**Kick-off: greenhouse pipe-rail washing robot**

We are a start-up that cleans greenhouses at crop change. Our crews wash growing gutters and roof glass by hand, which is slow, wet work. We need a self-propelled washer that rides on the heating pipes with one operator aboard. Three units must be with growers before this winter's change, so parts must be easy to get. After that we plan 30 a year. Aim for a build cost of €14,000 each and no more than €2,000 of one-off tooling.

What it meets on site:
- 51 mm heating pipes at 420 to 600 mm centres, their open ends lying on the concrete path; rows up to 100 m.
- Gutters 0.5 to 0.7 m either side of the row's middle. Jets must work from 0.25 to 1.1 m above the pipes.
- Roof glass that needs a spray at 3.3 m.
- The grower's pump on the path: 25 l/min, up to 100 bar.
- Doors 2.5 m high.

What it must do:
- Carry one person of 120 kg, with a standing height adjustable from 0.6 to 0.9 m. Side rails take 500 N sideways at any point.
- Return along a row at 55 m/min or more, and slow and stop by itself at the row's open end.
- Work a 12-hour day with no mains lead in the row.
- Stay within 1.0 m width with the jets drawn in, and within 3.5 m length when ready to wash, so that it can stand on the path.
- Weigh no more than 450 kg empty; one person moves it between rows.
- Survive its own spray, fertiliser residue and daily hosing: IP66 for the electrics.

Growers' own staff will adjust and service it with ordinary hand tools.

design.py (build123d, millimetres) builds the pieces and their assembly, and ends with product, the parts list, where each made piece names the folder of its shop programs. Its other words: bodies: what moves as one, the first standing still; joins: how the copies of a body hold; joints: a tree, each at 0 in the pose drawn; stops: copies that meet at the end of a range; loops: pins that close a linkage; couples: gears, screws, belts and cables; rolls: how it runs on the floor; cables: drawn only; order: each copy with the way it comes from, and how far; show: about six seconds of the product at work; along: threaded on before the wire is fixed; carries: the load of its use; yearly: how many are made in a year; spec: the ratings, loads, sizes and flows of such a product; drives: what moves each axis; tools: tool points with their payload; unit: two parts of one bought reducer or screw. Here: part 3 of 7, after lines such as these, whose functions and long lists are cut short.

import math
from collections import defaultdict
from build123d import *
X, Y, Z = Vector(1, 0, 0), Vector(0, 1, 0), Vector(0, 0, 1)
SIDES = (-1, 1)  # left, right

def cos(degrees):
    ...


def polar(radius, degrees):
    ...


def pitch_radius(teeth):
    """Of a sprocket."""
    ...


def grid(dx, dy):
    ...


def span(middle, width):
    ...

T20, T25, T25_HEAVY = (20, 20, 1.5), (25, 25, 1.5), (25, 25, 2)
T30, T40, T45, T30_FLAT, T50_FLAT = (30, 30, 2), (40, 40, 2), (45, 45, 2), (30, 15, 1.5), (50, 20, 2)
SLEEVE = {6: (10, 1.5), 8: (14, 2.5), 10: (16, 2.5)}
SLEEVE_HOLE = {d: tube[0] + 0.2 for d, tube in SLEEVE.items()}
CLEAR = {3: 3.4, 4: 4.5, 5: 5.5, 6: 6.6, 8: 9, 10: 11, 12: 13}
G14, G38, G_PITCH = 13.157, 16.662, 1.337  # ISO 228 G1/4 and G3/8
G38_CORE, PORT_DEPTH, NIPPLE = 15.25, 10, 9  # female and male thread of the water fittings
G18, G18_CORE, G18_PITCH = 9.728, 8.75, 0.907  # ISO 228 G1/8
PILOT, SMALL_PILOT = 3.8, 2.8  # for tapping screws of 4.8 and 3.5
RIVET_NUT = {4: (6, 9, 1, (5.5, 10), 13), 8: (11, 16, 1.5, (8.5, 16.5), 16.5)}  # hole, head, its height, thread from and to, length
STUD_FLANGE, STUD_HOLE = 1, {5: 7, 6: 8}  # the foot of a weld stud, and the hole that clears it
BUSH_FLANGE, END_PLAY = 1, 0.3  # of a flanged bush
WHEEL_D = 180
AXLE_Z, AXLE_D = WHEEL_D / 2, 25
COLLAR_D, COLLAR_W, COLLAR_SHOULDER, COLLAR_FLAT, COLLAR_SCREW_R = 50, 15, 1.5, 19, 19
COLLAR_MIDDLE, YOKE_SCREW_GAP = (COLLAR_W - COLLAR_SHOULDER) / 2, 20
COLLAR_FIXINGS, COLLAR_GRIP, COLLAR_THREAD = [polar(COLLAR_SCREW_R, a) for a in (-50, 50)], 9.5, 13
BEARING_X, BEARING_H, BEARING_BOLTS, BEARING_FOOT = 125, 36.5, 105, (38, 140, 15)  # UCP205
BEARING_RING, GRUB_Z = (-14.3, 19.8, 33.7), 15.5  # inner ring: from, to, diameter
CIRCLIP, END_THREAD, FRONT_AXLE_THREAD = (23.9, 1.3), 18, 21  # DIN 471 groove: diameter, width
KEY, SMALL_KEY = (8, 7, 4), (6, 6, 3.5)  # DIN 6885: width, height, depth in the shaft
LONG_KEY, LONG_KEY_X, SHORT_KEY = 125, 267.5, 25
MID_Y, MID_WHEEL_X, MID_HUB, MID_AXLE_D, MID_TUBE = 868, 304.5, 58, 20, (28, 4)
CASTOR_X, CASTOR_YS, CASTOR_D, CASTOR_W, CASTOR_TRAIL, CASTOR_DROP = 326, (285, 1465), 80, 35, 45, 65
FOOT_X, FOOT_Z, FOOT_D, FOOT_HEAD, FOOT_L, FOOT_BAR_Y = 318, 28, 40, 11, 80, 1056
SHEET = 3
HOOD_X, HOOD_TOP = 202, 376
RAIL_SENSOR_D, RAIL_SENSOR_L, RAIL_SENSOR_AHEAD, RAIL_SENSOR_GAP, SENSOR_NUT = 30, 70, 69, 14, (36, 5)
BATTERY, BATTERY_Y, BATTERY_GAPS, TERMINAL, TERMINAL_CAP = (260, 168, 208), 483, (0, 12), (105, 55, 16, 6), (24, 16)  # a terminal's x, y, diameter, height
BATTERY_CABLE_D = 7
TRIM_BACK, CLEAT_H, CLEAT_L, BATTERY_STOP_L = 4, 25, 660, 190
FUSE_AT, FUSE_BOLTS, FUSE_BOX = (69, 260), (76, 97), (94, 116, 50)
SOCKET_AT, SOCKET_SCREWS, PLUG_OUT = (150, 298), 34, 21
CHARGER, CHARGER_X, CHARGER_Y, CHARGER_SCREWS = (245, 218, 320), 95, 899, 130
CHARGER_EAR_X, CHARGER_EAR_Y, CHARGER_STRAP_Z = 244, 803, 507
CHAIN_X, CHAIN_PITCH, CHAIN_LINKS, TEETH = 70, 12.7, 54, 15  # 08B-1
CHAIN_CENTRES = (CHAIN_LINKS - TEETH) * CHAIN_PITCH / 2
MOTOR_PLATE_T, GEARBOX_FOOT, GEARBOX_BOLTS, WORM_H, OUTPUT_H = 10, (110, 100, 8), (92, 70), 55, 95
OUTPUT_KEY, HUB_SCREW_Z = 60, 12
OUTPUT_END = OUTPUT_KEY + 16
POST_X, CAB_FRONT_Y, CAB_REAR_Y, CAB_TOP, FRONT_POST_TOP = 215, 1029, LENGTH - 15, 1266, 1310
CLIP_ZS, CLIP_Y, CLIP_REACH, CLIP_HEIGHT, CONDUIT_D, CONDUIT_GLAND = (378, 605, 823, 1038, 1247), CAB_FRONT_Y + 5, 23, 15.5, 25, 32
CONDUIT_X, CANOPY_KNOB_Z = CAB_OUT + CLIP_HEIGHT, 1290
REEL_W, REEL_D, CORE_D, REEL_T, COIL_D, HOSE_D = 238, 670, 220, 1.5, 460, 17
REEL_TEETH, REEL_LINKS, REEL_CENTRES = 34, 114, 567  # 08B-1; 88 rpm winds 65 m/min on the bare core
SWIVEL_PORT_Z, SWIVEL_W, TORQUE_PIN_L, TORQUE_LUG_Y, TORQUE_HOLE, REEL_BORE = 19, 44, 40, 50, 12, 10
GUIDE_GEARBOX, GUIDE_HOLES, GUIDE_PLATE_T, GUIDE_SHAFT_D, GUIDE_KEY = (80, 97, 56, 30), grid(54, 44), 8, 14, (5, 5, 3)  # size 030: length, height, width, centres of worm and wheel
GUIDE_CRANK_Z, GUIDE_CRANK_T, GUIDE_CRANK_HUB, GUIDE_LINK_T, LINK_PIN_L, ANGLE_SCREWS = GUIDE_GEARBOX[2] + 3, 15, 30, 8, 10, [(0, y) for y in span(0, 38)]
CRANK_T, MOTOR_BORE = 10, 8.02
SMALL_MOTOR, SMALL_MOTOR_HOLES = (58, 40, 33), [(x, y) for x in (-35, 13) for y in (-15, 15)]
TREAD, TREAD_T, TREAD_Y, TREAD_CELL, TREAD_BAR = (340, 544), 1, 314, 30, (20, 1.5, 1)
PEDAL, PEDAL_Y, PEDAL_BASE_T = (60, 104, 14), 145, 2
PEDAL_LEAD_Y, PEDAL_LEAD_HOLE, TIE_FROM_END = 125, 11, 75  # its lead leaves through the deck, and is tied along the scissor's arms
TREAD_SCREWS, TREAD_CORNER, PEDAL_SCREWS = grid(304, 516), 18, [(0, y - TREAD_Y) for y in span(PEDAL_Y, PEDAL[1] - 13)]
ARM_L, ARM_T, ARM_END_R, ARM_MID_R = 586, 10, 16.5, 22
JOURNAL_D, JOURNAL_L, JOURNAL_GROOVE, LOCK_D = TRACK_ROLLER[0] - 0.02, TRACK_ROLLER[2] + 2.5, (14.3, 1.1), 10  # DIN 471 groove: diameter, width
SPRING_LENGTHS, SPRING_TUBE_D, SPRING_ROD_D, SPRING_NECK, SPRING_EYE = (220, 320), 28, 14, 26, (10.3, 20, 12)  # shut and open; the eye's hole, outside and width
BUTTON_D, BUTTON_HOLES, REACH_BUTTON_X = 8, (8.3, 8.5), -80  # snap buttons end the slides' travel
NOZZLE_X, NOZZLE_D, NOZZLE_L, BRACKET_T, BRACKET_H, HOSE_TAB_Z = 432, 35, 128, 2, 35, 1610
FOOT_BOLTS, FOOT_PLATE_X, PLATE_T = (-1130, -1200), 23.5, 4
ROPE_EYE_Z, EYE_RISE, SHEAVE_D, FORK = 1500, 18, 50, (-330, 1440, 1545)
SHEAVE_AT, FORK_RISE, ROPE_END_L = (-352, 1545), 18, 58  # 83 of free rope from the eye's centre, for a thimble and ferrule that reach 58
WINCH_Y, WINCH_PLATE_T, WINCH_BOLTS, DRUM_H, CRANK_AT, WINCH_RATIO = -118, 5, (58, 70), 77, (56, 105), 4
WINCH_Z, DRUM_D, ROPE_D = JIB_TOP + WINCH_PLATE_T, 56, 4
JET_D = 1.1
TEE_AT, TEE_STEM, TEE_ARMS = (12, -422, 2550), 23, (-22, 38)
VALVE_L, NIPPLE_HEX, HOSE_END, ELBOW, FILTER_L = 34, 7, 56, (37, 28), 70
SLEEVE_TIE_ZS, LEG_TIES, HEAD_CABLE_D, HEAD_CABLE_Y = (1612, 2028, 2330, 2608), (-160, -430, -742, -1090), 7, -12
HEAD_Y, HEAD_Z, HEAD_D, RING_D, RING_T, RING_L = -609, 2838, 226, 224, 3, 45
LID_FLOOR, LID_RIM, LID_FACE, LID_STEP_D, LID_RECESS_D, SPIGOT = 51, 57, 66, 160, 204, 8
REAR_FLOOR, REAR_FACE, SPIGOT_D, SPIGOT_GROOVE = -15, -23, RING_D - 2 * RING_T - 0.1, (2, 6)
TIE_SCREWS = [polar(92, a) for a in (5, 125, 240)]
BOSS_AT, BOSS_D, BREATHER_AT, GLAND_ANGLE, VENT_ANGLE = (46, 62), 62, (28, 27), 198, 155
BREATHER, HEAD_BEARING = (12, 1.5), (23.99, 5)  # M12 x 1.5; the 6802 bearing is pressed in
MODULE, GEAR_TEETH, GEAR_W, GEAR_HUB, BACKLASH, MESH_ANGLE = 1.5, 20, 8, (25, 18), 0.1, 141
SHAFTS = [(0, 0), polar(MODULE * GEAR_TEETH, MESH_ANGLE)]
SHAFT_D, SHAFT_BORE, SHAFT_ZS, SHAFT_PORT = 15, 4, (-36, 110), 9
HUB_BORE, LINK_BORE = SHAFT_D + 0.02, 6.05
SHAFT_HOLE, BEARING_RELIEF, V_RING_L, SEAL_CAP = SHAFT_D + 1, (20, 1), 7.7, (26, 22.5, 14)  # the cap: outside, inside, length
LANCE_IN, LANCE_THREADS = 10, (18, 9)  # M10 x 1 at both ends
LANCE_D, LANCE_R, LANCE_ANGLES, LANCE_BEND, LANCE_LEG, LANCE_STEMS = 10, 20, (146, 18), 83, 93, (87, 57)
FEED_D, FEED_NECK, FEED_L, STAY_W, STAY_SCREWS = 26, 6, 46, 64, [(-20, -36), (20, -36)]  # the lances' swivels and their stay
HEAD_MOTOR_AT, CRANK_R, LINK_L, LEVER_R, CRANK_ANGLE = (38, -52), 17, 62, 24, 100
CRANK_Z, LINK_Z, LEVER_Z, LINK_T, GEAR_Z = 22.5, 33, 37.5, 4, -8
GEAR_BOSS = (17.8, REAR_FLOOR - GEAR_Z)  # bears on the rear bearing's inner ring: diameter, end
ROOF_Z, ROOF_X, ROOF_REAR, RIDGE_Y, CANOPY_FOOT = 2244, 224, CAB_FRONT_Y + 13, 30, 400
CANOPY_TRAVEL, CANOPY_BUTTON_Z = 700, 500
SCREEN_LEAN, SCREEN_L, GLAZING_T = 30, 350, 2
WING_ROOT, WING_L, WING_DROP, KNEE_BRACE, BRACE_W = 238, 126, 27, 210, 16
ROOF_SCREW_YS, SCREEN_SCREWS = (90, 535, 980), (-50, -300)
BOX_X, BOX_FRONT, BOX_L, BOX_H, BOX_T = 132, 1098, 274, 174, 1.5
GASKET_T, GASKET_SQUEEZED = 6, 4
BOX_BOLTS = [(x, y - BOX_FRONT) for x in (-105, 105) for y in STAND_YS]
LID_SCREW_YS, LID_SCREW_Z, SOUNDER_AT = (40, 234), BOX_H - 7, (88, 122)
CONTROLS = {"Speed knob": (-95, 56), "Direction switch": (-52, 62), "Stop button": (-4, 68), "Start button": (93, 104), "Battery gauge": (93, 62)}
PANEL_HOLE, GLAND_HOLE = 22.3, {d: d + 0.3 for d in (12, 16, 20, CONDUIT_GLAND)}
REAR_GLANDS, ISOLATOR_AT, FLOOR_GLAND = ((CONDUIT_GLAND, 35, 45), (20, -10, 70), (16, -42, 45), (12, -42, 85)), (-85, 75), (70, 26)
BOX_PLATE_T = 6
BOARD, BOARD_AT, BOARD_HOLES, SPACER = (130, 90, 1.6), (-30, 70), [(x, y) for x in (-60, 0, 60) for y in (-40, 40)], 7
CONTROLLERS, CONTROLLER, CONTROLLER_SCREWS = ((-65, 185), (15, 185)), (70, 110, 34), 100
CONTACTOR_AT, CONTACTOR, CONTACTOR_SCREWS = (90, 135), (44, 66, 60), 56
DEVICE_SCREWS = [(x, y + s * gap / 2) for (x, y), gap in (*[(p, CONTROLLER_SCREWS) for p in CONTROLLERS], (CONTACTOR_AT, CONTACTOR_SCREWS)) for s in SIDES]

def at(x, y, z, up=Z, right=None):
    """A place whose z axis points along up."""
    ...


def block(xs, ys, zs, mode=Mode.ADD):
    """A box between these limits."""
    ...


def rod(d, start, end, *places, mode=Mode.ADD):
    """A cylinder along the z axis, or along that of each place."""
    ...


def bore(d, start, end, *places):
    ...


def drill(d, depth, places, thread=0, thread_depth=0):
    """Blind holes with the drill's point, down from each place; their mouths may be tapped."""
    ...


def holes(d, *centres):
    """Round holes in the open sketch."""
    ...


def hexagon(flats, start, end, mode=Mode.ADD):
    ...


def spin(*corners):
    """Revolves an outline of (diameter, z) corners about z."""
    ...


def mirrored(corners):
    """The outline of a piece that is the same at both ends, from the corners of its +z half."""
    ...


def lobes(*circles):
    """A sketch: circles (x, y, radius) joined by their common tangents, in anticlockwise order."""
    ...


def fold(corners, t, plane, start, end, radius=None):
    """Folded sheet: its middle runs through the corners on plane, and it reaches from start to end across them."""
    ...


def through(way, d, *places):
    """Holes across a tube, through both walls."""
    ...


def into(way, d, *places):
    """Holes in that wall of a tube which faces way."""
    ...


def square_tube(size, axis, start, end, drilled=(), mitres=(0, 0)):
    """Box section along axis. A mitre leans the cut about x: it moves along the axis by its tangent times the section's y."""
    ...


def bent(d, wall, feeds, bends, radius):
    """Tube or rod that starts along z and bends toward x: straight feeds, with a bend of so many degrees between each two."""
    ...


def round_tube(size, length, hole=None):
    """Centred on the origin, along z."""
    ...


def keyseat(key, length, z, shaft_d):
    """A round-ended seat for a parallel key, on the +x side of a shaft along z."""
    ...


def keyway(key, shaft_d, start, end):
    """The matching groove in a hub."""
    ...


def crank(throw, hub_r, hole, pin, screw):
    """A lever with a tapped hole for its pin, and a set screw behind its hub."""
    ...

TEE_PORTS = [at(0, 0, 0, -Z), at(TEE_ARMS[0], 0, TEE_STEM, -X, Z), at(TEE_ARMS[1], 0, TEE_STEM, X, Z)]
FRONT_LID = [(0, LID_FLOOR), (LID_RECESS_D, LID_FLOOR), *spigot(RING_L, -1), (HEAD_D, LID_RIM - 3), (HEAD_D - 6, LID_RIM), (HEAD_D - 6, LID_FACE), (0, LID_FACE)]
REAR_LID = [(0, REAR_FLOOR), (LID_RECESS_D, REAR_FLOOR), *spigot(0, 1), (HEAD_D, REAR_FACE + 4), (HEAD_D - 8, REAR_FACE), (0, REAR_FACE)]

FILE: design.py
LID_HOLES = {SHAFT_HOLE: SHAFTS, 10.5: [BOSS_AT], CLEAR[5]: TIE_SCREWS}


def lid_island():
    """The raised middle of the front lid, with the knob's boss."""
    with BuildSketch(mode=Mode.PRIVATE) as island:
        Circle(LID_STEP_D / 2)
        with Locations(BOSS_AT):
            Circle(BOSS_D / 2)
        offset(amount=7)
        offset(amount=-7)  # rounds the two inside corners
    return island.sketch


def bearing_seats(floor, way):
    """Into a lid from its floor, each with a relief behind the inner ring."""
    for d, depth in (HEAD_BEARING, (BEARING_RELIEF[0], HEAD_BEARING[1] + BEARING_RELIEF[1])):
        bore(d, floor, floor + way * depth, *map(Pos, SHAFTS))


def make_front_lid():
    with BuildPart() as lid:
        spin(*FRONT_LID)
        bore(HEAD_D, LID_RIM, LID_FACE)
        extrude(Pos(0, 0, LID_RIM) * lid_island(), amount=LID_FACE - LID_RIM)
        bearing_seats(LID_FLOOR, 1)
        for d, centres in (*LID_HOLES.items(), (BREATHER[0], [BREATHER_AT])):
            bore(d, LID_FLOOR, LID_FACE, *map(Pos, centres))
    return lid.part


FEED_FRAME = Pos(SHAFTS[1][0] / 2, SHAFTS[1][1] / 2, REAR_FACE) * Rot(0, 0, MESH_ANGLE)


def make_rear_lid():
    with BuildPart() as lid:
        spin(*REAR_LID)
        motor = [Vector(HEAD_MOTOR_AT) + p for p in SMALL_MOTOR_HOLES]
        stay = [tuple((FEED_FRAME * Pos(p)).position)[:2] for p in STAY_SCREWS]
        for d, centres in ((SHAFT_HOLE, SHAFTS), (CLEAR[4], motor), (5, TIE_SCREWS + stay)):
            bore(d, REAR_FACE, REAR_FLOOR, *map(Pos, centres))
        bearing_seats(REAR_FLOOR, -1)
    return lid.part


def make_swivel_stay():
    """Keeps the swivels' bodies from turning. They stand in the open behind the lid, where a leak drips off"""
    t, web, far = BRACKET_T, -FEED_D / 2 - 9, SHAFT_ZS[0] - FEED_L - REAR_FACE
    with BuildPart() as stay:
        fold([(STAY_SCREWS[0][1] - 9, -t / 2), (web, -t / 2), (web, far - t / 2), (FEED_D / 2 + 2, far - t / 2)], t, Plane.YZ, *span(0, STAY_W))
        bore(CLEAR[5], -t, 0, *map(Pos, STAY_SCREWS))
        bore(17.5, far - t, far, *[Pos(x, 0) for x in span(0, MODULE * GEAR_TEETH)])
    return stay.part


def make_head_shaft():
    """Hollow, in a bearing in each lid. The lance screws into its front, M10 x 1, and the swivel into its rear, G1/8."""
    (a, b), d, collar = SHAFT_ZS, SHAFT_D, LEVER_Z + CRANK_T
    with BuildPart() as shaft:
        spin((SHAFT_BORE, a), (d - 1, a), (d, a + 0.5), (d, collar), (17.8, collar), (17.8, LID_FLOOR), (d, LID_FLOOR), (d, b - 0.5), (d - 1, b), (SHAFT_BORE, b))
        drill(LANCE_D - 1, LANCE_IN + 3, [Pos(0, 0, b)], LANCE_D, LANCE_IN + 1)
        drill(G18_CORE, SHAFT_PORT + 2, [at(0, 0, a, -Z)], G18, SHAFT_PORT)
    return shaft.part


def make_seal_cap():
    """Pressed on a shaft, it backs the V-ring and shields it from the spray; z = 0 is the lid's face."""
    (d, inside, length), hole = SEAL_CAP, SHAFT_D - 0.1
    with BuildPart() as cap:
        spin((inside, 1), (d, 1), (d, length - 2), (d - 4, length), (hole, length), (hole, V_RING_L + 0.5), (hole + 1, V_RING_L), (inside, V_RING_L))
    return cap.part

def make_head_gear():
    pitch_r = MODULE * GEAR_TEETH / 2
    base, root, tip = pitch_r * cos(20), pitch_r - 1.25 * MODULE, pitch_r + MODULE
    involute = lambda r: math.degrees(math.sqrt(r * r / base**2 - 1) - math.acos(base / r))
    half = lambda r: 90 / GEAR_TEETH - math.degrees(BACKLASH / 2 / pitch_r) + involute(pitch_r) - involute(r)
    flank = [(root, half(base)), *[(r, half(r)) for r in (base + (tip - base) * k / 4 for k in range(5))]]
    tooth = [(r, -a) for r, a in flank] + flank[::-1]
    with BuildPart() as gear:
        with BuildSketch():
            Polygon(*[polar(r, a + k * 360 / GEAR_TEETH) for k in range(GEAR_TEETH) for r, a in tooth], align=None)
        extrude(amount=GEAR_W)
        rod(GEAR_HUB[0], GEAR_W, GEAR_HUB[1])
        rod(*GEAR_BOSS, 0)
        bore(HUB_BORE, GEAR_BOSS[1], GEAR_HUB[1])
        bore(5, 0, 13, at(0, 0, 13, X))
    return gear.part


def make_head_lever():
    return crank(LEVER_R, 13, HUB_BORE, 5, 5)


LANCE_PATHS = [(LANCE_D, 2, (stem, LANCE_LEG), (LANCE_BEND,), LANCE_R) for stem in LANCE_STEMS]


def make_long_lance():
    return bent(*LANCE_PATHS[0])


def make_short_lance():
    return bent(*LANCE_PATHS[1])


# ---------------------------------------------------------------- canopy

def make_canopy_post():
    return square_tube(T25, Z, CANOPY_FOOT, ROOF_Z - 10, into(-Y, BUTTON_HOLES[0], CANOPY_BUTTON_Z) + through(X, SLEEVE_HOLE[6], ROOF_Z - KNEE_BRACE))


def make_roof_beam():
    return square_tube(T20, Y, RIDGE_Y, ROOF_REAR, into(Z, SMALL_PILOT, *ROOF_SCREW_YS) + through(X, SLEEVE_HOLE[6], CAB_FRONT_Y - KNEE_BRACE), mitres=((90 - SCREEN_LEAN) / 2, 0))


def make_screen_beam():
    """Hangs down from the ridge at its origin."""
    return square_tube(T20, Z, -SCREEN_L, 0, into(-Y, SMALL_PILOT, *SCREEN_SCREWS), mitres=(0, -(90 - SCREEN_LEAN) / 2))


def make_canopy_bar():
    return square_tube(T20, X, *span(0, 2 * ROOF_X - 20), into(-Z, 3, 0))


def make_beam_sleeve():
    return round_tube(SLEEVE[6], T20[0])


def make_knee_brace():
    """From the post's bolt at its origin along x to the beam's."""
    length = KNEE_BRACE / cos(45)
    with BuildPart() as brace:
        with BuildSketch():
            add(lobes((0, 0, BRACE_W / 2), (length, 0, BRACE_W / 2)))
            holes(CLEAR[6], (0, 0), (length, 0))
        extrude(amount=PLATE_T)
    return brace.part


def make_roof():
    t = GLAZING_T
    tip = Vector(WING_ROOT, t / 2) + polar(WING_L, -WING_DROP)
    with BuildPart() as roof:
        fold([(-tip.X, tip.Y), (-WING_ROOT, t / 2), (WING_ROOT, t / 2), tip], t, Plane.XZ, RIDGE_Y - 6, ROOF_REAR, radius=4)
        fillet([e for e in roof.edges() if abs(e.length - t) < 0.01 and abs(e.center().X) > tip.X - 1], 25)
        for s in SIDES:
            for y in ROOF_SCREW_YS:
                bore(CLEAR[4], 0, t, Pos(s * ROOF_X, y))
    return roof.part


def make_screen():
    with BuildPart() as screen:
        with BuildSketch():
            with Locations((0, 3)):
                RectangleRounded(2 * ROOF_X + 24, SCREEN_L + 3, 3, align=(Align.CENTER, Align.MAX))
            holes(CLEAR[4], *[(s * ROOF_X, z) for s in SIDES for z in SCREEN_SCREWS])
        extrude(amount=GLAZING_T)
    return screen.part


# ---------------------------------------------------------------- control box

def make_box_shell():
    """Front, floor and back."""
    t = BOX_T
    with BuildPart() as shell:
        fold([(t / 2, BOX_H), (t / 2, t / 2), (BOX_L - t / 2, t / 2), (BOX_L - t / 2, BOX_H)], t, Plane.YZ, t - BOX_X, BOX_X - t)
        for x, z in CONTROLS.values():
            bore(PANEL_HOLE, 0, t, at(x, 0, z, Y))
        for d, (x, z) in ((PANEL_HOLE, ISOLATOR_AT), *[(GLAND_HOLE[size], p) for size, *p in REAR_GLANDS]):
            bore(d, 0, t, at(x, BOX_L, z, -Y))
        bore(GLAND_HOLE[20], 0, t, Pos(FLOOR_GLAND))
    return shell.part


def make_box_side():
    with BuildPart() as side:
        with BuildSketch() as outline:
            Rectangle(BOX_L, BOX_H, align=Align.MIN)
            fillet(outline.vertices().group_by(Axis.Y)[0], 2 * BOX_T)
            holes(RIVET_NUT[4][0], *[(y, LID_SCREW_Z) for y in LID_SCREW_YS])
        extrude(amount=BOX_T)
    return side.part


def make_box_lid():
    """z = 0 is its underside, which lies on the gasket."""
    t, x, y, drop = BOX_T, BOX_X + 1 + BOX_T / 2, BOX_L / 2 + 1 + BOX_T / 2, -18
    with BuildPart() as lid:
        fold([(-x, drop), (-x, t / 2), (x, t / 2), (x, drop)], t, Plane.XZ, 1.5 * t - y, y - 1.5 * t)
        fold([(-y, drop), (-y, t / 2), (y, t / 2), (y, drop)], t, Plane.YZ, 1.5 * t - x, x - 1.5 * t)
        bore(PANEL_HOLE, 0, t, Pos(SOUNDER_AT[0], SOUNDER_AT[1] - BOX_L / 2))
        for v in LID_SCREW_YS:
            bore(CLEAR[4], -2 * x, 2 * x, at(0, v - BOX_L / 2, LID_SCREW_Z - BOX_H - GASKET_SQUEEZED, X))
    return lid.part


def make_box_gasket():
    with BuildPart() as gasket:
        with BuildSketch():
            RectangleRounded(2 * BOX_X, BOX_L, 1)
            RectangleRounded(2 * BOX_X - 20, BOX_L - 20, 3, mode=Mode.SUBTRACT)
        extrude(amount=GASKET_T)
    return gasket.part


def make_box_plate():
    """Carries the electrics, and leads their heat to the floor"""
    with BuildPart() as plate:
        with BuildSketch():
            with Locations((0, BOX_L / 2)):
                RectangleRounded(2 * (BOX_X - RIVET_NUT[4][4] - 2), BOX_L - 12, 4)
            with Locations(Vector(FLOOR_GLAND) + (0, -12)):
                SlotCenterToCenter(24, 34, rotation=90, mode=Mode.SUBTRACT)
            holes(STUD_HOLE[6], *BOX_BOLTS)
            holes(3, *[Vector(BOARD_AT) + p for p in BOARD_HOLES])
            holes(4, *DEVICE_SCREWS)
        extrude(amount=BOX_PLATE_T)
    return plate.part


def make_control_board():
    with BuildPart() as board:
        with BuildSketch():
            Rectangle(*BOARD[:2])
            holes(3.2, *BOARD_HOLES)
        extrude(amount=BOARD[2])
    return board.part


# ---------------------------------------------------------------- standard parts

HEXAGON = {5: (8, 3.5), 6: (10, 4), 8: (13, 5.3), 10: (16, 6.4), 12: (18, 7.5)}  # across flats, head
LOCK_NUT = {5: (4.7, 6.2), 6: (5.2, 7), 8: (6.8, 9.2), 10: (8.4, 11.4), 12: (10.8, 14.4)}  # hexagon, in all
JACK_NUT = (13, 6.8)  # ISO 4032 M8
WASHER = {5: (5.3, 10, 1), 6: (6.4, 12, 1.6), 8: (8.4, 16, 1.6), 10: (10.5, 20, 2), 12: (13, 24, 2.5)}
SPRING_WASHER = {8: (8.1, 14.8, 2), 10: (10.2, 18.1, 2.2)}  # DIN 127 B, pressed flat
NYLON_WASHER = {4: (4.3, 9, 0.8), 5: (5.3, 10, 1)}
GLAND = {12: (15, 21, 8), 16: (19, 23, 8), 20: (25, 27, 9), 32: (36, 35, 11)}  # across flats, height, thread
GLAND_NUT = {12: (18, 5), 16: (22, 5), 20: (26, 6), 32: (41, 7)}
MOTOR_CABLE_D, PEDAL_CABLE_D, ELBOW_REACH, ELBOW_R = 12, 6, 40, 30
PAN_HEAD = {3: (5.6, 2.4), 3.5: (6.6, 2.9), 4: (8, 3.1), 4.8: (9.1, 4), 5: (9.5, 3.7)}
CAP_HEAD = {4: (7, 3), 5: (8.5, 4), 6: (10, 5)}  # diameter, key
SHOULDER = {6: (10, 4.5, 5, 9.5), 10: (16, 7, 8, 13), 12: (18, 8, 10, 16), 16: (24, 11, 12, 18)}  # ISO 7379: head, its height, thread, its length


def make_bolt(d, length):
    with BuildPart() as bolt:
        hexagon(HEXAGON[d][0], 0, HEXAGON[d][1])
        rod(d, -length, 0)
    return bolt.part


def make_nut(d, flats, height):
    with BuildPart() as nut:
        hexagon(flats, 0, height)
        bore(d, 0, height)
    return nut.part


def make_lock_nut(d):
    with BuildPart() as nut:
        hexagon(HEXAGON[d][0], 0, LOCK_NUT[d][0])
        rod(HEXAGON[d][0] - 1, *LOCK_NUT[d])
        bore(d, 0, LOCK_NUT[d][1])
    return nut.part


def make_ring(inside, outside, height):
    """A washer, bush, spacer or bearing ring."""
    with BuildPart() as ring:
        spin((inside, 0), (outside, 0), (outside, height), (inside, height))
    return ring.part


def make_pan_screw(d, length):
    head, height = PAN_HEAD[d]
    with BuildPart() as screw:
        spin((0, -length), (d, -length), (d, 0), (head, 0), (head, 0.55 * height), (0.7 * head, height), (0, height))
        for xs, ys in ((d, d / 5), (d / 5, d)):
            block(span(0, xs), span(0, ys), (height / 2, height), Mode.SUBTRACT)
    return screw.part


def make_cap_screw(d, length):
    head, key = CAP_HEAD[d]
    with BuildPart() as screw:
        spin((0, -length), (d, -length), (d, 0), (head, 0), (head, d), (0, d))
        hexagon(key, d / 2, d, Mode.SUBTRACT)
    return screw.part


def make_set_screw(d, length):
    with BuildPart() as screw:
        rod(d, -length, 0)
        hexagon(d / 2, -d / 2, 0, Mode.SUBTRACT)
    return screw.part


def make_threaded_rod(d, length):
    with BuildPart() as stud:
        rod(d, -length, 0)
    return stud.part


def make_shoulder_screw(d, length):
    head, height, thread, tail = SHOULDER[d]
    with BuildPart() as screw:
        spin((0, -length - tail), (thread, -length - tail), (thread, -length), (d - 0.03, -length), (d - 0.03, 0), (head, 0), (head, height), (0, height))
        hexagon(d / 2, height / 2, height, Mode.SUBTRACT)
    return screw.part


def make_weld_stud(d, length):
    with BuildPart() as stud:
        spin((0, 0), (d + 1.5, 0), (d + 1.5, STUD_FLANGE), (d, STUD_FLANGE), (d, length), (0, length))
    return stud.part


def make_rivet_nut(d):
    """Its neck fills the hole; the collar that setting folds behind the sheet is left off"""
    hole, head, height, (start, end), length = RIVET_NUT[d]
    with BuildPart() as nut:
        spin((0, -length), (hole, -length), (hole, 0), (head, 0), (head, height), (0, height))
        bore(d, -end - 1, height)
        bore(d + 0.7, -start, height)
    return nut.part


def make_flanged_bush():
    with BuildPart() as bush:
        spin((12.05, -14), (13.2, -14), (14.04, -13.2), (14.04, 0), (20, 0), (20, BUSH_FLANGE), (12.05, BUSH_FLANGE))
    return bush.part


def make_wing_screw():
    with BuildPart() as screw:
        spin((0, -16), (8, -16), (8, 0), (16, 0), (12, 10), (0, 10))
        for s in SIDES:
            extrude(Plane.XZ * lobes((s * 3, 5, 3), (s * 13, 13, 6.5)), amount=1.4, both=True)
    return screw.part


def make_star_knob():
    with BuildPart() as knob:
        with BuildSketch(Plane.XY.offset(10)):
            Circle(16)
            with PolarLocations(19, 5):
                Circle(6, mode=Mode.SUBTRACT)
        extrude(amount=10)
        spin((0, -12), (6, -12), (6, 0), (14, 0), (14, 10), (0, 10))
    return knob.part


def make_eye_bolt():
    with BuildPart() as bolt:
        spin((0, -60), (8, -60), (8, 0), (20, 0), (16, 6), (0, 6))
        with Locations(at(0, 0, EYE_RISE, X)):
            Torus(14, 4)
    return bolt.part


def make_rope_end():
    """Thimble and ferrule."""
    with BuildPart() as end:
        extrude(lobes((15.6, 0, 10), (38, 0, 4)), amount=2.5, both=True)
        extrude(lobes((15.6, 0, 6), (32, 0, 1.5)), amount=2.5, both=True, mode=Mode.SUBTRACT)
        rod(2 * ROPE_D + 1, 40, ROPE_END_L, at(0, 0, 0, X))
    return end.part


def make_key(key, length):
    """Lies along z, with its underside on x = 0."""
    with BuildPart() as piece:
        with BuildSketch(Plane.YZ):
            SlotOverall(length, key[0], rotation=90)
        extrude(amount=key[1])
    return piece.part


def make_clip(groove, outside, thickness, gap):
    """A circlip or E-clip, open toward -x."""
    with BuildPart() as clip:
        add(make_ring(groove, outside, thickness))
        block((-outside, 0), span(0, gap), (0, thickness), Mode.SUBTRACT)
    return clip.part


def make_o_ring(inside, cord):
    with BuildPart() as ring:
        Torus((inside + cord) / 2, cord / 2)
    return ring.part


COLLAR_SCREW = at(-COLLAR_SCREW_R, 5, COLLAR_MIDDLE, Y)
COLLAR_FLAT_SCREWS = [at(COLLAR_FLAT, y, COLLAR_MIDDLE, X) for y in span(0, YOKE_SCREW_GAP)]


def slit_collar(*face):
    """A collar in the open part; its screw draws the slit toward -x shut."""
    spin((AXLE_D, 0), (COLLAR_D, 0), *face, (AXLE_D, COLLAR_W))
    block((-COLLAR_D, 0), span(0, 1.5), (0, COLLAR_W), Mode.SUBTRACT)
    for d, start, end in ((9, 0, 20), (CLEAR[5], -5, 0), (5, -25, -5)):
        bore(d, start, end, COLLAR_SCREW)


def make_clamp_collar():
    """Its shoulder bears on a bearing's inner ring"""
    with BuildPart() as collar:
        slit_collar((COLLAR_D, COLLAR_W - COLLAR_SHOULDER), (31, COLLAR_W - COLLAR_SHOULDER), (31, COLLAR_W))
        block((COLLAR_FLAT, COLLAR_D), span(0, COLLAR_D), (0, COLLAR_W), Mode.SUBTRACT)
        bore(4, -7, 0, *COLLAR_FLAT_SCREWS)
    return collar.part


def make_keyed_collar():
    with BuildPart() as collar:
        slit_collar((COLLAR_D, COLLAR_W))
        keyway(KEY, AXLE_D, 0, COLLAR_W)
        bore(CLEAR[5], 0, COLLAR_GRIP, *map(Pos, COLLAR_FIXINGS))
        bore(9, COLLAR_GRIP, COLLAR_W, *map(Pos, COLLAR_FIXINGS))
    return collar.part


def make_snap_button(size):
    """In a tube along x, with its button on +z. It is drawn pressed in by the outer tube"""
    t, wall, top = 0.6, size[0] / 2 - size[2], T30[0] / 2 - T30[2]
    with BuildPart() as button:
        fold([(-6, wall - 3 - t / 2), (6, wall - 3 - t / 2), (39, 2.4), (39, -2.4), (6, t / 2 - wall), (-6, t / 2 - wall)], t, Plane.XZ, -5, 5, radius=1.5)
        spin((0, wall - 3), (BUTTON_D, wall - 3), (BUTTON_D, top - 1.5), (BUTTON_D - 3, top), (0, top))
    return button.part


def make_tube_plug(size):
    w, h, wall = size
    with BuildPart() as plug:
        with BuildSketch():
            RectangleRounded(w, h, 2 * wall)
        extrude(amount=3)
        with BuildSketch():
            RectangleRounded(w - 2 * wall + 0.04, h - 2 * wall + 0.04, wall)
            RectangleRounded(w - 2 * wall - 4, h - 2 * wall - 4, 1, mode=Mode.SUBTRACT)
        extrude(amount=-12)
    return plug.part


def make_cable_tie(size):
    """Round a mast tube and the head's cable."""
    c, r = size[0] / 2 - 2 * size[2], 2 * size[2]
    round_them = lambda out: lobes((-c, -c, r + out), (c, -c, r + out), (size[0] / 2 + HEAD_CABLE_D / 2, HEAD_CABLE_Y, HEAD_CABLE_D / 2 + out), (c, c, r + out), (-c, c, r + out))
    with BuildPart() as tie:
        extrude(round_them(1.3), amount=4.8)
        extrude(round_them(0), amount=4.8, mode=Mode.SUBTRACT)
    return tie.part


def make_arm_tie():
    """Round a scissor arm, which lies on z = 0 along x, and the foot switch's lead beneath it"""
    half, r = ARM_END_R + (ARM_MID_R - ARM_END_R) * (TIE_FROM_END + 3) / (ARM_L / 2), PEDAL_CABLE_D / 2
    round_them = lambda out: Plane.YZ * lobes((-half, 0, out), (0, -r, r + out), (half, 0, out), (half, ARM_T, out), (-half, ARM_T, out))
    with BuildPart() as tie:
        extrude(round_them(1.3), amount=2.4, both=True)
        extrude(round_them(0.02), amount=2.4, both=True, mode=Mode.SUBTRACT)
    return tie.part


def make_p_clip():
    """Its weld stud stands on the origin."""
    with BuildPart() as clip:
        with BuildSketch(Plane.YZ):
            with Locations((-CLIP_REACH, CLIP_HEIGHT)):
                Circle(CLIP_HEIGHT)
                Circle(CONDUIT_D / 2, mode=Mode.SUBTRACT)
        extrude(amount=7.5, both=True)
        block(span(0, 15), (-CLIP_REACH, 7), (0, 1.6))
        bore(STUD_HOLE[5], 0, 1.6)
    return clip.part


def make_grommet(hole, inside, wall, slit=True, lip=2):
    """In a wall from z = 0 up. Slit toward -x, it goes round a hose whose ends are already crimped."""
    rim = hole + 2 * lip
    with BuildPart() as grommet:
        spin((inside, -2), (rim, -2), (rim, 0), (hole, 0), (hole, wall), (rim, wall), (rim, wall + 2), (inside, wall + 2))
        if slit:
            block((-rim, 0), span(0, 0.5), (-2, wall + 2), Mode.SUBTRACT)
    return grommet.part


def make_gland(d, cable):
    flats, height, tail = GLAND[d]
    with BuildPart() as gland:
        hexagon(flats, 0, 4)
        spin((0, -tail), (d, -tail), (d, 4), (flats - 1, 4), (flats - 1, height - 5), (cable + 3, height), (0, height))
        bore(cable, -tail, height)
    return gland.part


def make_conduit_elbow():
    """From its thread at the origin up, and along x to the conduit."""
    flats, _, tail = GLAND[CONDUIT_GLAND]
    with BuildPart() as elbow:
        add(bent(CONDUIT_D + 6, 3, (CONDUIT_X - HOOD_X - ELBOW_R, ELBOW_REACH - ELBOW_R), (90,), ELBOW_R))
        hexagon(flats, 0, 5)
        rod(CONDUIT_GLAND, -tail, 0)
        bore(CONDUIT_D, -tail, 5)
    return elbow.part


# ---------------------------------------------------------------- bought units: running gear and drives

def make_pillow_block():
    """UCP205. The shaft lies along z, and the foot stands on y = -BEARING_H."""
    w, length, t = BEARING_FOOT
    with BuildPart() as housing:
        extrude(lobes((-30, 6 - BEARING_H, 6), (30, 6 - BEARING_H, 6), (0, 0, 34.5)), amount=11.5, both=True)
        block(span(0, length), (-BEARING_H, t - BEARING_H), span(0, w))
        bore(BEARING_RING[2] + 0.1, *span(0, w))
        bore(13, 0, t, *[at(x, -BEARING_H, 0, Y) for x in span(0, BEARING_BOLTS)])
    return housing.part


def make_bearing_insert():
    """Its grub screw stands on +y."""
    a, b, d = BEARING_RING
    with BuildPart() as ring:
        spin((AXLE_D, a), (d, a), (d, b), (AXLE_D, b))
        bore(6, 0, d, at(0, 0, GRUB_Z, Y))
    return ring.part


def make_castor_head():
    with BuildPart() as head:
        spin((0, -7), (50, -7), (50, -2), (44, 0), (10, 0), (10, 44), (0, 44))
    return head.part


def make_castor_fork():
    """The wheel trails toward +x."""
    inside = CASTOR_W / 2 + 1.5
    with BuildPart() as fork:
        rod(50, -17, -7)
        for y in (inside + 2.5, -inside):
            extrude(Plane.XZ.offset(-y) * lobes((-11, -16, 3), (CASTOR_TRAIL, -CASTOR_DROP, 11), (17, -16, 3)), amount=2.5)
        rod(10, -inside - 5, inside + 5, at(CASTOR_TRAIL, 0, -CASTOR_DROP, Y))
    return fork.part


def make_castor_wheel():
    w = CASTOR_W / 2
    with BuildPart() as wheel:
        spin(*mirrored([(CASTOR_D, w - 4), (CASTOR_D - 5, w), (62, w), (58, w - 4), (26, w - 4), (24, w + 1), (10.1, w + 1)]))
    return wheel.part


def make_levelling_foot():
    with BuildPart() as foot:
        spin((0, 0), (FOOT_D, 0), (FOOT_D, 4), (18, 7), (10, 7), (10, FOOT_L), (0, FOOT_L))
        hexagon(16, 7, FOOT_HEAD)
    return foot.part


def make_wheel_centre():
    half = MID_HUB / 2
    with BuildPart() as centre:
        spin(*mirrored([(142, 20), (132, 20), (132, 2.4), (43, 2.4), (43, half), (MID_AXLE_D, half)]))
        with BuildSketch():
            with PolarLocations(44, 8):
                Rectangle(47, 4.8)
        extrude(amount=17, both=True)
    return centre.part


def make_wheel_tyre():
    with BuildPart() as tyre:
        spin(*mirrored([(WHEEL_D, 10), (WHEEL_D - 5, 19), (WHEEL_D - 16, 22.5), (146, 22.5), (142, 20)]))
    return tyre.part


BATTERY_POSTS = [Pos(s * TERMINAL[0], TERMINAL[1], BATTERY[2]) for s in SIDES]  # plus, minus


def make_battery():
    """Two carrying handles are sunk in its lid"""
    w, length, h = BATTERY
    with BuildPart() as battery:
        with BuildSketch():
            RectangleRounded(w, length, 6)
        extrude(amount=h)
        with BuildSketch(Plane.XY.offset(h)):
            with GridLocations(120, 0, 2, 1):
                RectangleRounded(56, 90, 8)
        extrude(amount=-30, mode=Mode.SUBTRACT)
        for x in span(0, 120):
            block(span(x, 14), span(0, 90), (h - 10, h))
        rod(TERMINAL[2], 0, TERMINAL[3], *BATTERY_POSTS)
    return battery.part


def make_edge_trim(fence):
    """On the top edge of a fence of that length."""
    xs = span(0, fence - 10)
    with BuildPart() as trim:
        block(xs, (CLEAT_H - 10, CLEAT_H + 2), (-TRIM_BACK, SHEET + 2))
        block(xs, (0, CLEAT_H), (0, SHEET), Mode.SUBTRACT)
        block(xs, (CLEAT_H - 8, CLEAT_H), (1 - TRIM_BACK, -1), Mode.SUBTRACT)
    return trim.part


def make_terminal_cap():
    """Covers a terminal with its lug."""
    (d, h), (*_, post, post_h) = TERMINAL_CAP, TERMINAL
    with BuildPart() as cap:
        spin((post - 0.2, 0), (d, 0), (d, h - 3), (d - 6, h), (0, h), (0, h - 2), (post - 0.2, h - 2))
        bore(BATTERY_CABLE_D, 0, d, at(0, 0, post_h + BATTERY_CABLE_D / 2, X))
    return cap.part


def make_fuse_box():
    with BuildPart() as box:
        with BuildSketch():
            RectangleRounded(*FUSE_BOX[:2], 5)
        extrude(amount=FUSE_BOX[2])
        bore(6, 0, 12, *map(Pos, grid(*FUSE_BOLTS)))
    return box.part


def make_charger():
    w, depth, h = CHARGER
    ear = CHARGER_EAR_Y - CHARGER_Y
    with BuildPart() as charger:
        block(span(0, w), span(0, depth), (0, h))
        fillet(charger.edges(), 13)
        with BuildSketch(Plane.XY.offset(h)):
            RectangleRounded(170, 96, 24)
            Rectangle(170, 28, mode=Mode.SUBTRACT)
        extrude(amount=-26, mode=Mode.SUBTRACT)  # the carrying handle
        block((w / 2 - 6, CHARGER_EAR_X - CHARGER_X + 10), (ear - 4, ear), (40, 200))
        bore(CLEAR[5], 0, 4, *[at(CHARGER_EAR_X - CHARGER_X, ear, z, -Y) for z in (56, CHARGER_STRAP_Z - HOOD_TOP, 184)])
        bore(8, 0, 12, *[Pos(x, 0) for x in span(0, CHARGER_SCREWS)])
        spin((0, -24), (12, -24), (19, -6), (19, 0), (0, 0))  # its lead's strain relief
    return charger.part


def make_head_socket():
    """An angled housing, whose mouth looks down."""
    with BuildPart() as socket:
        block(span(0, 28), span(0, SOCKET_SCREWS + 10), (0, 8))
        block(span(0, 26), (-23, 12), (8, 34))
        fillet(socket.edges().filter_by(Axis.X).group_by(Axis.Z)[-1].sort_by(Axis.Y)[-1], 12)
        bore(4, 0, 7, *[Pos(0, y) for y in span(0, SOCKET_SCREWS)])
        bore(18, 0, 14, at(0, -23, PLUG_OUT, Y))
        rod(6, -16, 16, at(0, -5, PLUG_OUT, X))  # the latch's bail, on its pivots
        for x in (-16, 14):
            extrude(Plane.YZ.offset(x) * lobes((-5, PLUG_OUT, 4), (-36, 37, 2.5)), amount=2)
        rod(4, -16, 16, at(0, -36, 37, X))
    return socket.part


def make_head_plug():
    with BuildPart() as plug:
        block(span(0, 26), span(0, 25), (0, 30))
        fillet(plug.edges().filter_by(Axis.Z), 4)
        spin((0, -12), (18.04, -12), (18.04, 30), (22, 30), (22, 52), (14, 58), (0, 58))
    return plug.part


def make_sensor():
    """Its face lies on z = 0"""
    with BuildPart() as sensor:
        rod(12, 0, 70)
    return sensor.part


def make_rail_sensor():
    """Its face lies on z = 0. Its barrel shields it from the nose bar and the roller, which stand close by"""
    with BuildPart() as sensor:
        rod(RAIL_SENSOR_D, 0, RAIL_SENSOR_L)
    return sensor.part


def make_worm_motor(d, length, brake=False):
    """A worm gearbox on its foot, the output along x and the motor toward -y."""
    w, depth, t = GEARBOX_FOOT
    with BuildPart() as unit:
        block(span(0, w), span(0, depth), (0, t))
        extrude(Plane.YZ * lobes((-42, 10, 8), (42, 10, 8), (0, OUTPUT_H, 50)), amount=36, both=True)
        rod(50, -42, 42, at(0, 0, OUTPUT_H, X))
        motor = at(0, 0, WORM_H, -Y)
        rod(d - 30, 0, 60, motor)
        rod(d, 60, 60 + length, motor)
        if brake:
            rod(8, 0, d, at(0, -40 - length, WORM_H, -X))
            rod(16, d - 15, d + 5, at(0, -40 - length, WORM_H, -X))
        bore(AXLE_D + 0.1, -30, 42, at(0, 0, OUTPUT_H, X))
        with BuildSketch():
            with Locations(*grid(*GEARBOX_BOLTS)):
                SlotCenterToCenter(10, CLEAR[8], rotation=90)
        extrude(amount=t, mode=Mode.SUBTRACT)
    return unit.part


def make_output_shaft():
    with BuildPart() as shaft:
        rod(AXLE_D, -29.9, OUTPUT_END)
        bore(8, OUTPUT_END - END_THREAD, OUTPUT_END)
        keyseat(KEY, SHORT_KEY, OUTPUT_KEY, AXLE_D)
    return shaft.part


def make_sprocket(teeth, shaft_d=AXLE_D):
    """08B-1."""
    r = pitch_radius(teeth)
    with BuildPart() as sprocket:
        with BuildSketch():
            Circle(r + 2)
            with PolarLocations(r + 2, teeth):
                SlotCenterToCenter(4, 8.8, mode=Mode.SUBTRACT)
        extrude(amount=3.6, both=True)
        rod(45, 3.6, 24.4)
        bore(shaft_d, -4, 25)
        keyway(KEY, shaft_d, -4, 25)
        bore(6, 0, 23, at(0, 0, HUB_SCREW_Z, X))
    return sprocket.part


def chain_rollers(links, teeth, centres, gap):
    """The rollers' places, clockwise round a sprocket at the origin, which has a tooth gap at that angle, and the motor's on +x."""
    big, small, far = pitch_radius(teeth), pitch_radius(TEETH), Vector(centres, 0)
    wrap = math.degrees(math.acos((big - small) / centres))
    on_small, on_big = TEETH * wrap / 180, teeth * (1 - wrap / 180)
    run = (links - on_small - on_big) / 2
    ends = [(Vector(polar(big, s * wrap)), far + polar(small, s * wrap)) for s in (1, -1)]
    rollers = []
    for k in range(links):
        u = (k + (wrap - gap) * teeth / 360) % links
        rollers.append(ends[0][0] + (ends[0][1] - ends[0][0]) * (u / run) if u < run else
                       far + polar(small, wrap - (u - run) * 360 / TEETH) if u < run + on_small else
                       ends[1][1] + (ends[1][0] - ends[1][1]) * ((u - run - on_small) / run) if u < links - on_big else
                       Vector(polar(big, wrap + (links - u) * 360 / teeth)))
    return rollers


def motor_phase(links, teeth, centres, gap):
    """The angle of a tooth gap on the motor's sprocket."""
    seat = max(chain_rollers(links, teeth, centres, gap), key=lambda p: p.X)
    return math.degrees(math.atan2(seat.Y, seat.X - centres))


TRAVEL_CHAIN, REEL_CHAIN = (CHAIN_LINKS, TEETH, CHAIN_CENTRES, 90), (REEL_LINKS, REEL_TEETH, REEL_CENTRES, -90)


def make_chain(links, teeth, centres, gap):
    loop = lambda out: lobes((0, 0, pitch_radius(teeth) + out), (centres, 0, pitch_radius(TEETH) + out))
    with BuildPart() as chain:
        with BuildSketch(Plane.XY.offset(3.9), Plane.XY.offset(-7.2)):
            add(loop(5.9))
            add(loop(-5.9), mode=Mode.SUBTRACT)
        extrude(amount=3.3)
        rod(8.5, -8.5, 8.5, *map(Pos, chain_rollers(links, teeth, centres, gap)))
    return chain.part


def make_guide_motor():
    """A worm gear motor, screwed on by its back."""
    length, height, w, centres = GUIDE_GEARBOX
    with BuildPart() as motor:
        block(span(0, length), (-length / 2, height - length / 2), (0, w))
        fillet(motor.edges().filter_by(Axis.Z), 6)
        rod(w - 4, length / 2 - 6, length / 2 + 105, at(0, centres, w / 2, -X))
        bore(GUIDE_SHAFT_D + 0.1, 0, w)
        bore(6, 0, 11, *map(Pos, GUIDE_HOLES))
    return motor.part


GUIDE_SHAFT_ENDS, MAGNET = (1.5 - GUIDE_PLATE_T, GUIDE_CRANK_Z + GUIDE_CRANK_T), (6, 3)


def make_guide_motor_shaft():
    """Its rear end carries the angle sensor's magnet"""
    with BuildPart() as shaft:
        rod(GUIDE_SHAFT_D, *GUIDE_SHAFT_ENDS)
        keyseat(GUIDE_KEY, GUIDE_CRANK_T - 1, GUIDE_CRANK_Z + GUIDE_CRANK_T / 2 - 0.5, GUIDE_SHAFT_D)
        bore(MAGNET[0] + 0.1, GUIDE_SHAFT_ENDS[0], GUIDE_SHAFT_ENDS[0] + MAGNET[1])
    return shaft.part


def make_magnet():
    with BuildPart() as magnet:
        rod(MAGNET[0], 0, MAGNET[1])
    return magnet.part


def make_angle_sensor():
    """It reads the crank's angle all round, also after a loss of power"""
    with BuildPart() as sensor:
        with BuildSketch():
            add(lobes((*ANGLE_SCREWS[0], 5), (0, 0, 14)))
            add(lobes((0, 0, 14), (*ANGLE_SCREWS[1], 5)))
            holes(CLEAR[4], *ANGLE_SCREWS)
        extrude(amount=3)
        rod(28, 3, 15)
    return sensor.part


def make_small_motor():
    """A worm gear motor, screwed on by its back."""
    length, w, t = SMALL_MOTOR
    with BuildPart() as motor:
        block((-40, length - 40), span(0, w), (0, t))
        rod(31.5, 40, 92, at(0, 0, t / 2, -X))
        bore(8.1, 12, t)
        bore(4, 0, 8, *map(Pos, SMALL_MOTOR_HOLES))
    return motor.part


def make_small_motor_shaft():
    with BuildPart() as shaft:
        rod(8, 12.1, SMALL_MOTOR[2] + 14)
        block((-4, -3.5), span(0, 8), (SMALL_MOTOR[2] + 2, SMALL_MOTOR[2] + 14), Mode.SUBTRACT)  # the flat for a set screw
    return shaft.part


def spring_eye(way):
    """An eye at the origin with its neck, in the open part."""
    add(Pos(0, 0, -SPRING_EYE[2] / 2) * make_ring(*SPRING_EYE))
    rod(SPRING_EYE[2] - 1, 7, SPRING_NECK, at(0, 0, 0, way))


def make_gas_spring_tube():
    """From its eye at the origin along x"""
    mouth = SPRING_LENGTHS[0] - SPRING_NECK
    with BuildPart() as tube:
        spring_eye(X)
        rod(SPRING_TUBE_D, SPRING_NECK, mouth, at(0, 0, 0, X))
        bore(SPRING_ROD_D + 0.1, SPRING_NECK + 6, mouth, at(0, 0, 0, X))
    return tube.part


def make_gas_spring_rod():
    with BuildPart() as piston:
        spring_eye(-X)
        rod(SPRING_ROD_D, SPRING_NECK, SPRING_LENGTHS[0] - SPRING_NECK - 10, at(0, 0, 0, -X))
    return piston.part


def make_lock_pin():
    """Its ring hangs toward +x. Its ball, 32 from the shoulder, is drawn pressed in"""
    with BuildPart() as pin:
        spin((0, -39.5), (LOCK_D - 3, -39.5), (LOCK_D, -38), (LOCK_D, 0), (14, 0), (14, 3), (0, 3))
        block(span(0, LOCK_D - 1), span(0, 5), (3, 13))
        with Locations((11.5, 0, 10)):
            Torus(11.5, 1)
    return pin.part

def make_winch_frame():
    with BuildPart() as frame:
        block(span(0, 78), span(0, 100), (0, 6))
        for x in (-39, 36):
            top = [(*CRANK_AT, 14)] * (x < 0)
            extrude(Plane.YZ.offset(x) * lobes((-44, 6, 6), (44, 6, 6), *top, (0, DRUM_H, 22)), amount=3)
        block((39, 54), (5, 62), (36, 92))  # the load brake
        bore(12.1, -40, 46, at(0, 0, DRUM_H, X))
        bore(10.1, -40, -35, at(0, *CRANK_AT, X))
        bore(CLEAR[8], 0, 6, *map(Pos, grid(*WINCH_BOLTS)))
    return frame.part


def make_winch_drum():
    with BuildPart() as drum:
        spin((0, -46), (100, -46), (100, -41), (12, -41), (12, -35.5), (DRUM_D, -35.5), (DRUM_D, 35.5), (12, 35.5), (12, 45), (0, 45))
    return drum.part


def make_winch_flange():
    with BuildPart() as flange:
        spin((DRUM_D, 28), (110, 28), (124, 30), (124, 34), (DRUM_D, 34))
    return flange.part


def make_winch_crank():
    """Its arm points along +y. Its reversible ratchet lets it be pumped in front of the raised crossbar."""
    with BuildPart() as handle:
        spin((0, -36), (10, -36), (10, -40), (24.4, -40), (24.4, -47), (14, -47), (14, -56), (0, -56))
        extrude(Pos(0, 0, -60) * lobes((0, 0, 12), (0, 140, 10)), amount=4)
        rod(22, -145, -60, Pos(0, 140))
        rod(34, -64, -52)  # the ratchet's head and its reversing lever
        extrude(Plane.YZ * lobes((-12, -62, 2), (6, -86, 2)), amount=7, both=True)
        block(span(0, 14), (6, 45), (-88, -84))
    return handle.part


def make_plunger_body():
    with BuildPart() as body:
        hexagon(19, 13, 23)
        rod(16, 0, 13)
        bore(8.05, 0, 23)
    return body.part


def make_plunger_knob():
    with BuildPart() as knob:
        spin((0, -8), (7, -8), (8, -7), (8, 23), (18, 23), (18, 32), (31, 38), (31, 43), (24, 46), (0, 46))
    return knob.part


def make_grip():
    with BuildPart() as grip:
        spin((21.3, 1), (58, 1), (58, 4), (36, 8), (32, 12), (32, 88), (40, 93), (40, 96), (30, 98), (0, 98), (0, 90), (21.3, 90))
    return grip.part


# ---------------------------------------------------------------- bought units: water

def make_double_nipple(thread):
    """Its port's thread points to -z; a hose's nut goes on the other, G3/8."""
    with BuildPart() as nipple:
        hexagon(19 if thread < 14 else 22, 0, NIPPLE_HEX)
        rod(thread, -NIPPLE, 0)
        rod(G38, NIPPLE_HEX, NIPPLE_HEX + NIPPLE)
        bore(8, -NIPPLE, NIPPLE_HEX + NIPPLE)
    return nipple.part


def make_weld_nipple():
    """Butt-welded to a tube's end at z = 0"""
    with BuildPart() as nipple:
        hexagon(19, 0, NIPPLE_HEX)
        rod(G38, NIPPLE_HEX, NIPPLE_HEX + NIPPLE)
        bore(REEL_BORE, 0, NIPPLE_HEX + NIPPLE)
    return nipple.part


def make_hose_end():
    """Its swivel nut is done up without turning the hose; it shares the nipple's origin."""
    seat = NIPPLE_HEX + NIPPLE
    with BuildPart() as end:
        hexagon(22, NIPPLE_HEX + 1, seat + 6)
        spin((0, seat + 6), (15, seat + 6), (15, seat + 9), (21, seat + 9), (21, HOSE_END), (0, HOSE_END))
        bore(G38, NIPPLE_HEX, seat)
        bore(8, seat, HOSE_END)
        bore(HOSE_D, seat + 12, HOSE_END)
    return end.part


def make_elbow():
    """From a nipple at the origin up, and along x to a port."""
    out, port = ELBOW
    with BuildPart() as elbow:
        add(bent(17, 4.5, (out - 12, port - 12), (90,), 12))
        hexagon(21, 0, 8)
        rod(G38, -NIPPLE, 0)
        rod(21, port - 14, port, at(0, 0, out, X))
        bore(8, -NIPPLE, 8)
        bore(8, port - 14, port, at(0, 0, out, X))
        bore(G38, port - PORT_DEPTH, port, at(0, 0, out, X))
    return elbow.part


def make_tee():
    """Stands on the port of its stem."""
    with BuildPart() as tee:
        rod(22, 0, TEE_STEM)
        rod(23, *TEE_ARMS, at(0, 0, TEE_STEM, X))
        bore(8, 0, TEE_STEM)
        bore(8, *TEE_ARMS, at(0, 0, TEE_STEM, X))
        bore(G38, 0, -PORT_DEPTH, *TEE_PORTS)
    return tee.part


VALVE_STEM = at(0, 0, 12, X)


def make_valve_body():
    """Its stem stands on +x."""
    with BuildPart() as valve:
        hexagon(21, 0, VALVE_L)
        rod(G38, -NIPPLE, 0)
        rod(11, 0, 17.5, VALVE_STEM)
        bore(8, -NIPPLE, VALVE_L)
        bore(6.05, 9, 17.5, VALVE_STEM)
        bore(G38, VALVE_L - PORT_DEPTH, VALVE_L)
    return valve.part


def make_valve_handle():
    """Along the valve it is open."""
    with BuildPart() as handle:
        rod(6, 9, 18, VALVE_STEM)
        block((18, 22), span(0, 9), (6, VALVE_L))
    return handle.part


def make_relief_valve():
    """It blows off toward -y, away from the operator."""
    outlet = at(0, 0, 24, -Y)
    with BuildPart() as valve:
        hexagon(22, 0, 12)
        spin((0, -NIPPLE), (G38, -NIPPLE), (G38, 12), (20, 12), (20, 44), (14, 48), (14, 58), (0, 58))
        rod(13, 0, 16, outlet)
        bore(8, 6, 16, outlet)
        bore(8, -NIPPLE, 6)
    return valve.part


def make_nozzle_body():
    """Hangs from its port at the origin."""
    with BuildPart() as body:
        hexagon(22, -14, 0)
        spin((0, -14), (18, -14), (18, -22), (26, -24), (26, -NOZZLE_L + 14), (0, -NOZZLE_L + 14))
        bore(G14, -PORT_DEPTH, 0)
        bore(JET_D, -NOZZLE_L, 0)
    return body.part


def make_nozzle_guard():
    with BuildPart() as guard:
        spin((25.95, -40), (NOZZLE_D - 5, -40), (NOZZLE_D, -46), (NOZZLE_D, -NOZZLE_L), (NOZZLE_D - 7, -NOZZLE_L), (25.95, 14 - NOZZLE_L))
        with PolarLocations(NOZZLE_D / 2, 10):
            block((-5, 1), span(0, 4), (-NOZZLE_L, 5 - NOZZLE_L), Mode.SUBTRACT)
    return guard.part


def make_fan_nozzle():
    with BuildPart() as tip:
        hexagon(15, -8, 4)
        spin((0, 4), (15, 4), (15, 12), (11, 15), (0, 15))
        bore(LANCE_D, -8, 0)
        bore(JET_D, 0, 15)
    return tip.part


def make_v_ring():
    """Drawn slack: it is stretched on its shaft, and its lip is pressed back by the lid."""
    with BuildPart() as seal:
        spin((SHAFT_D - 1.4, 2.5), (16.5, 2.5), (19.6, -0.6), (21, -0.6), (18.5, 3.5), (21, 3.5), (21, 5), (19, V_RING_L), (SHAFT_D - 1.4, V_RING_L))
    return seal.part


def make_hose_coil():
    turns = REEL_W // HOSE_D
    with BuildPart() as coil:
        with BuildSketch(Plane.XZ):
            with Locations((CORE_D / 2, 0)):
                Rectangle((COIL_D - CORE_D - HOSE_D) / 2 + 2, turns * HOSE_D, align=(Align.MIN, Align.CENTER))
            with Locations(((COIL_D - HOSE_D) / 2, 0)), GridLocations(0, HOSE_D, 1, turns):
                Circle(HOSE_D / 2 - 0.1)
        revolve(axis=Axis.Z)
    return coil.part


def make_swivel_spindle():
    with BuildPart() as spindle:
        spin((8, -NIPPLE), (G38, -NIPPLE), (G38, 0), (22, 0), (22, 2.5), (14, 2.5), (14, 16), (8, 16))
    return spindle.part


SWIVEL_PORT, SWIVEL_PIN = (at(s * SWIVEL_W / 2, 0, SWIVEL_PORT_Z, s * X) for s in (1, -1))


def make_swivel_body():
    with BuildPart() as body:
        block(span(0, SWIVEL_W), span(0, 36), (3, 35))
        bore(14.1, 3, 24)
        bore(8, 0, -22, SWIVEL_PORT)
        bore(G38, 0, -PORT_DEPTH, SWIVEL_PORT)
        bore(5, 0, -12, SWIVEL_PIN)
    return body.part


def make_feed_spindle():
    """From the shaft's end at the origin"""
    with BuildPart() as spindle:
        hexagon(14, 0, FEED_NECK - 0.5)
        spin((0, 2 - SHAFT_PORT), (G18, 2 - SHAFT_PORT), (G18, 0), (12, 0), (12, 30), (0, 30))
        bore(5, -SHAFT_PORT, 30)
    return spindle.part


def make_feed_body():
    with BuildPart() as body:
        spin((12.1, FEED_NECK), (FEED_D, FEED_NECK), (FEED_D, FEED_L), (G38, FEED_L), (G38, FEED_L - PORT_DEPTH), (12.1, FEED_L - PORT_DEPTH))
    return body.part


def make_filter():
    with BuildPart() as strainer:
        hexagon(27, 0, 12)
        spin((0, -NIPPLE), (G38, -NIPPLE), (G38, 12), (30, 12), (30, FILTER_L), (0, FILTER_L))
        bore(8, -NIPPLE, FILTER_L)
        bore(G38, FILTER_L - PORT_DEPTH, FILTER_L)
    return strainer.part


# ---------------------------------------------------------------- bought units: controls

def make_panel_device(*head, seat=0):
    """A device for a 22 mm hole, with its head of (diameter, z) corners in front of the panel and its contacts behind."""
    with BuildPart() as device:
        spin((0, -45), (19, -45), (19, -14), (22, -14), (22, seat), *head, (0, head[-1][1]))
    return device.part


def make_selector(d):
    with BuildPart() as selector:
        add(make_panel_device((d, 0), (d, 8), (d - 4, 11)))
        block(span(0, 7), span(0, d - 6), (11, 25))
    return selector.part


def make_battery_gauge():
    with BuildPart() as gauge:
        add(make_panel_device((24, 0), (24, 1)))
        block(span(0, 38), span(0, 28), (0, 6))
        block(span(0, 28), span(0, 14), (5, 6), Mode.SUBTRACT)
    return gauge.part


def make_foot_switch():
    """It travels only while this is held down. Its pedal is drawn in one with its base"""
    w, length, h = PEDAL
    end = length / 2 - 13
    with BuildPart() as switch:
        with BuildSketch():
            RectangleRounded(w, length, 6)
            holes(CLEAR[5], *[(x, y + TREAD_Y - PEDAL_Y) for x, y in PEDAL_SCREWS])
        extrude(amount=PEDAL_BASE_T)
        with BuildSketch(Plane.YZ) as side:
            Polygon((-end, PEDAL_BASE_T), (end, PEDAL_BASE_T), (end, h - 5), (-end, h), align=None)
            fillet(side.vertices().sort_by(Axis.Y)[-2:], 3)
        extrude(amount=w / 2 - 2, both=True)
        rod(PEDAL_LEAD_HOLE - 1, -7, 0, Pos(0, PEDAL_LEAD_Y - PEDAL_Y))  # its lead's strain relief
    return switch.part


def make_sweep_knob():
    lid = LID_FACE - LID_FLOOR
    with BuildPart() as knob:
        spin((0, -lid - 8), (10, -lid - 8), (10, 0), (30, 0), (30, 8), (48, 12), (48, 24), (44, 27), (36, 27), (34, 25), (0, 25))
    return knob.part


def make_sweep_potentiometer():
    with BuildPart() as body:
        spin((10, 0), (24, 0), (24, 14), (0, 14), (0, 9), (10, 9))
    return body.part


def make_breather():
    with BuildPart() as vent:
        hexagon(19, 0, 6)
        spin((0, -10), (12, -10), (12, 6), (11, 6), (11, 24), (17, 26), (17, 32), (12, 35), (0, 35))
    return vent.part


def make_vent_nipple():
    with BuildPart() as vent:
        hexagon(8, 0, 4)
        spin((0, -5), (5, -5), (5, 4), (3, 6), (3, 18), (0, 18))
    return vent.part


def flanged_case(size, screws):
    """A case on a 3 mm base with a screw hole at each end, in the open part."""
    w, length, h = size
    block(span(0, w), span(0, screws + 10), (0, 3))
    block(span(0, w), span(0, screws - 12), (3, h))
    bore(CLEAR[4], 0, 3, *[Pos(0, y) for y in span(0, screws)])


def make_controller():
    with BuildPart() as controller:
        flanged_case(CONTROLLER, CONTROLLER_SCREWS)
        with GridLocations(12, 0, 5, 1):
            rod(6, CONTROLLER[2], CONTROLLER[2] + 6, Pos(0, -34))  # terminals
    return controller.part


def make_contactor():
    with BuildPart() as contactor:
        flanged_case(CONTACTOR, CONTACTOR_SCREWS)
        rod(6, CONTACTOR[2], CONTACTOR[2] + 12, Pos(-12, 0), Pos(12, 0))
    return contactor.part


# ---------------------------------------------------------------- places

FLIP = Rot(180, 0, 0)
END = {-1: FLIP, 1: Location()}  # the two ends of a shaft, with its keys on the same side
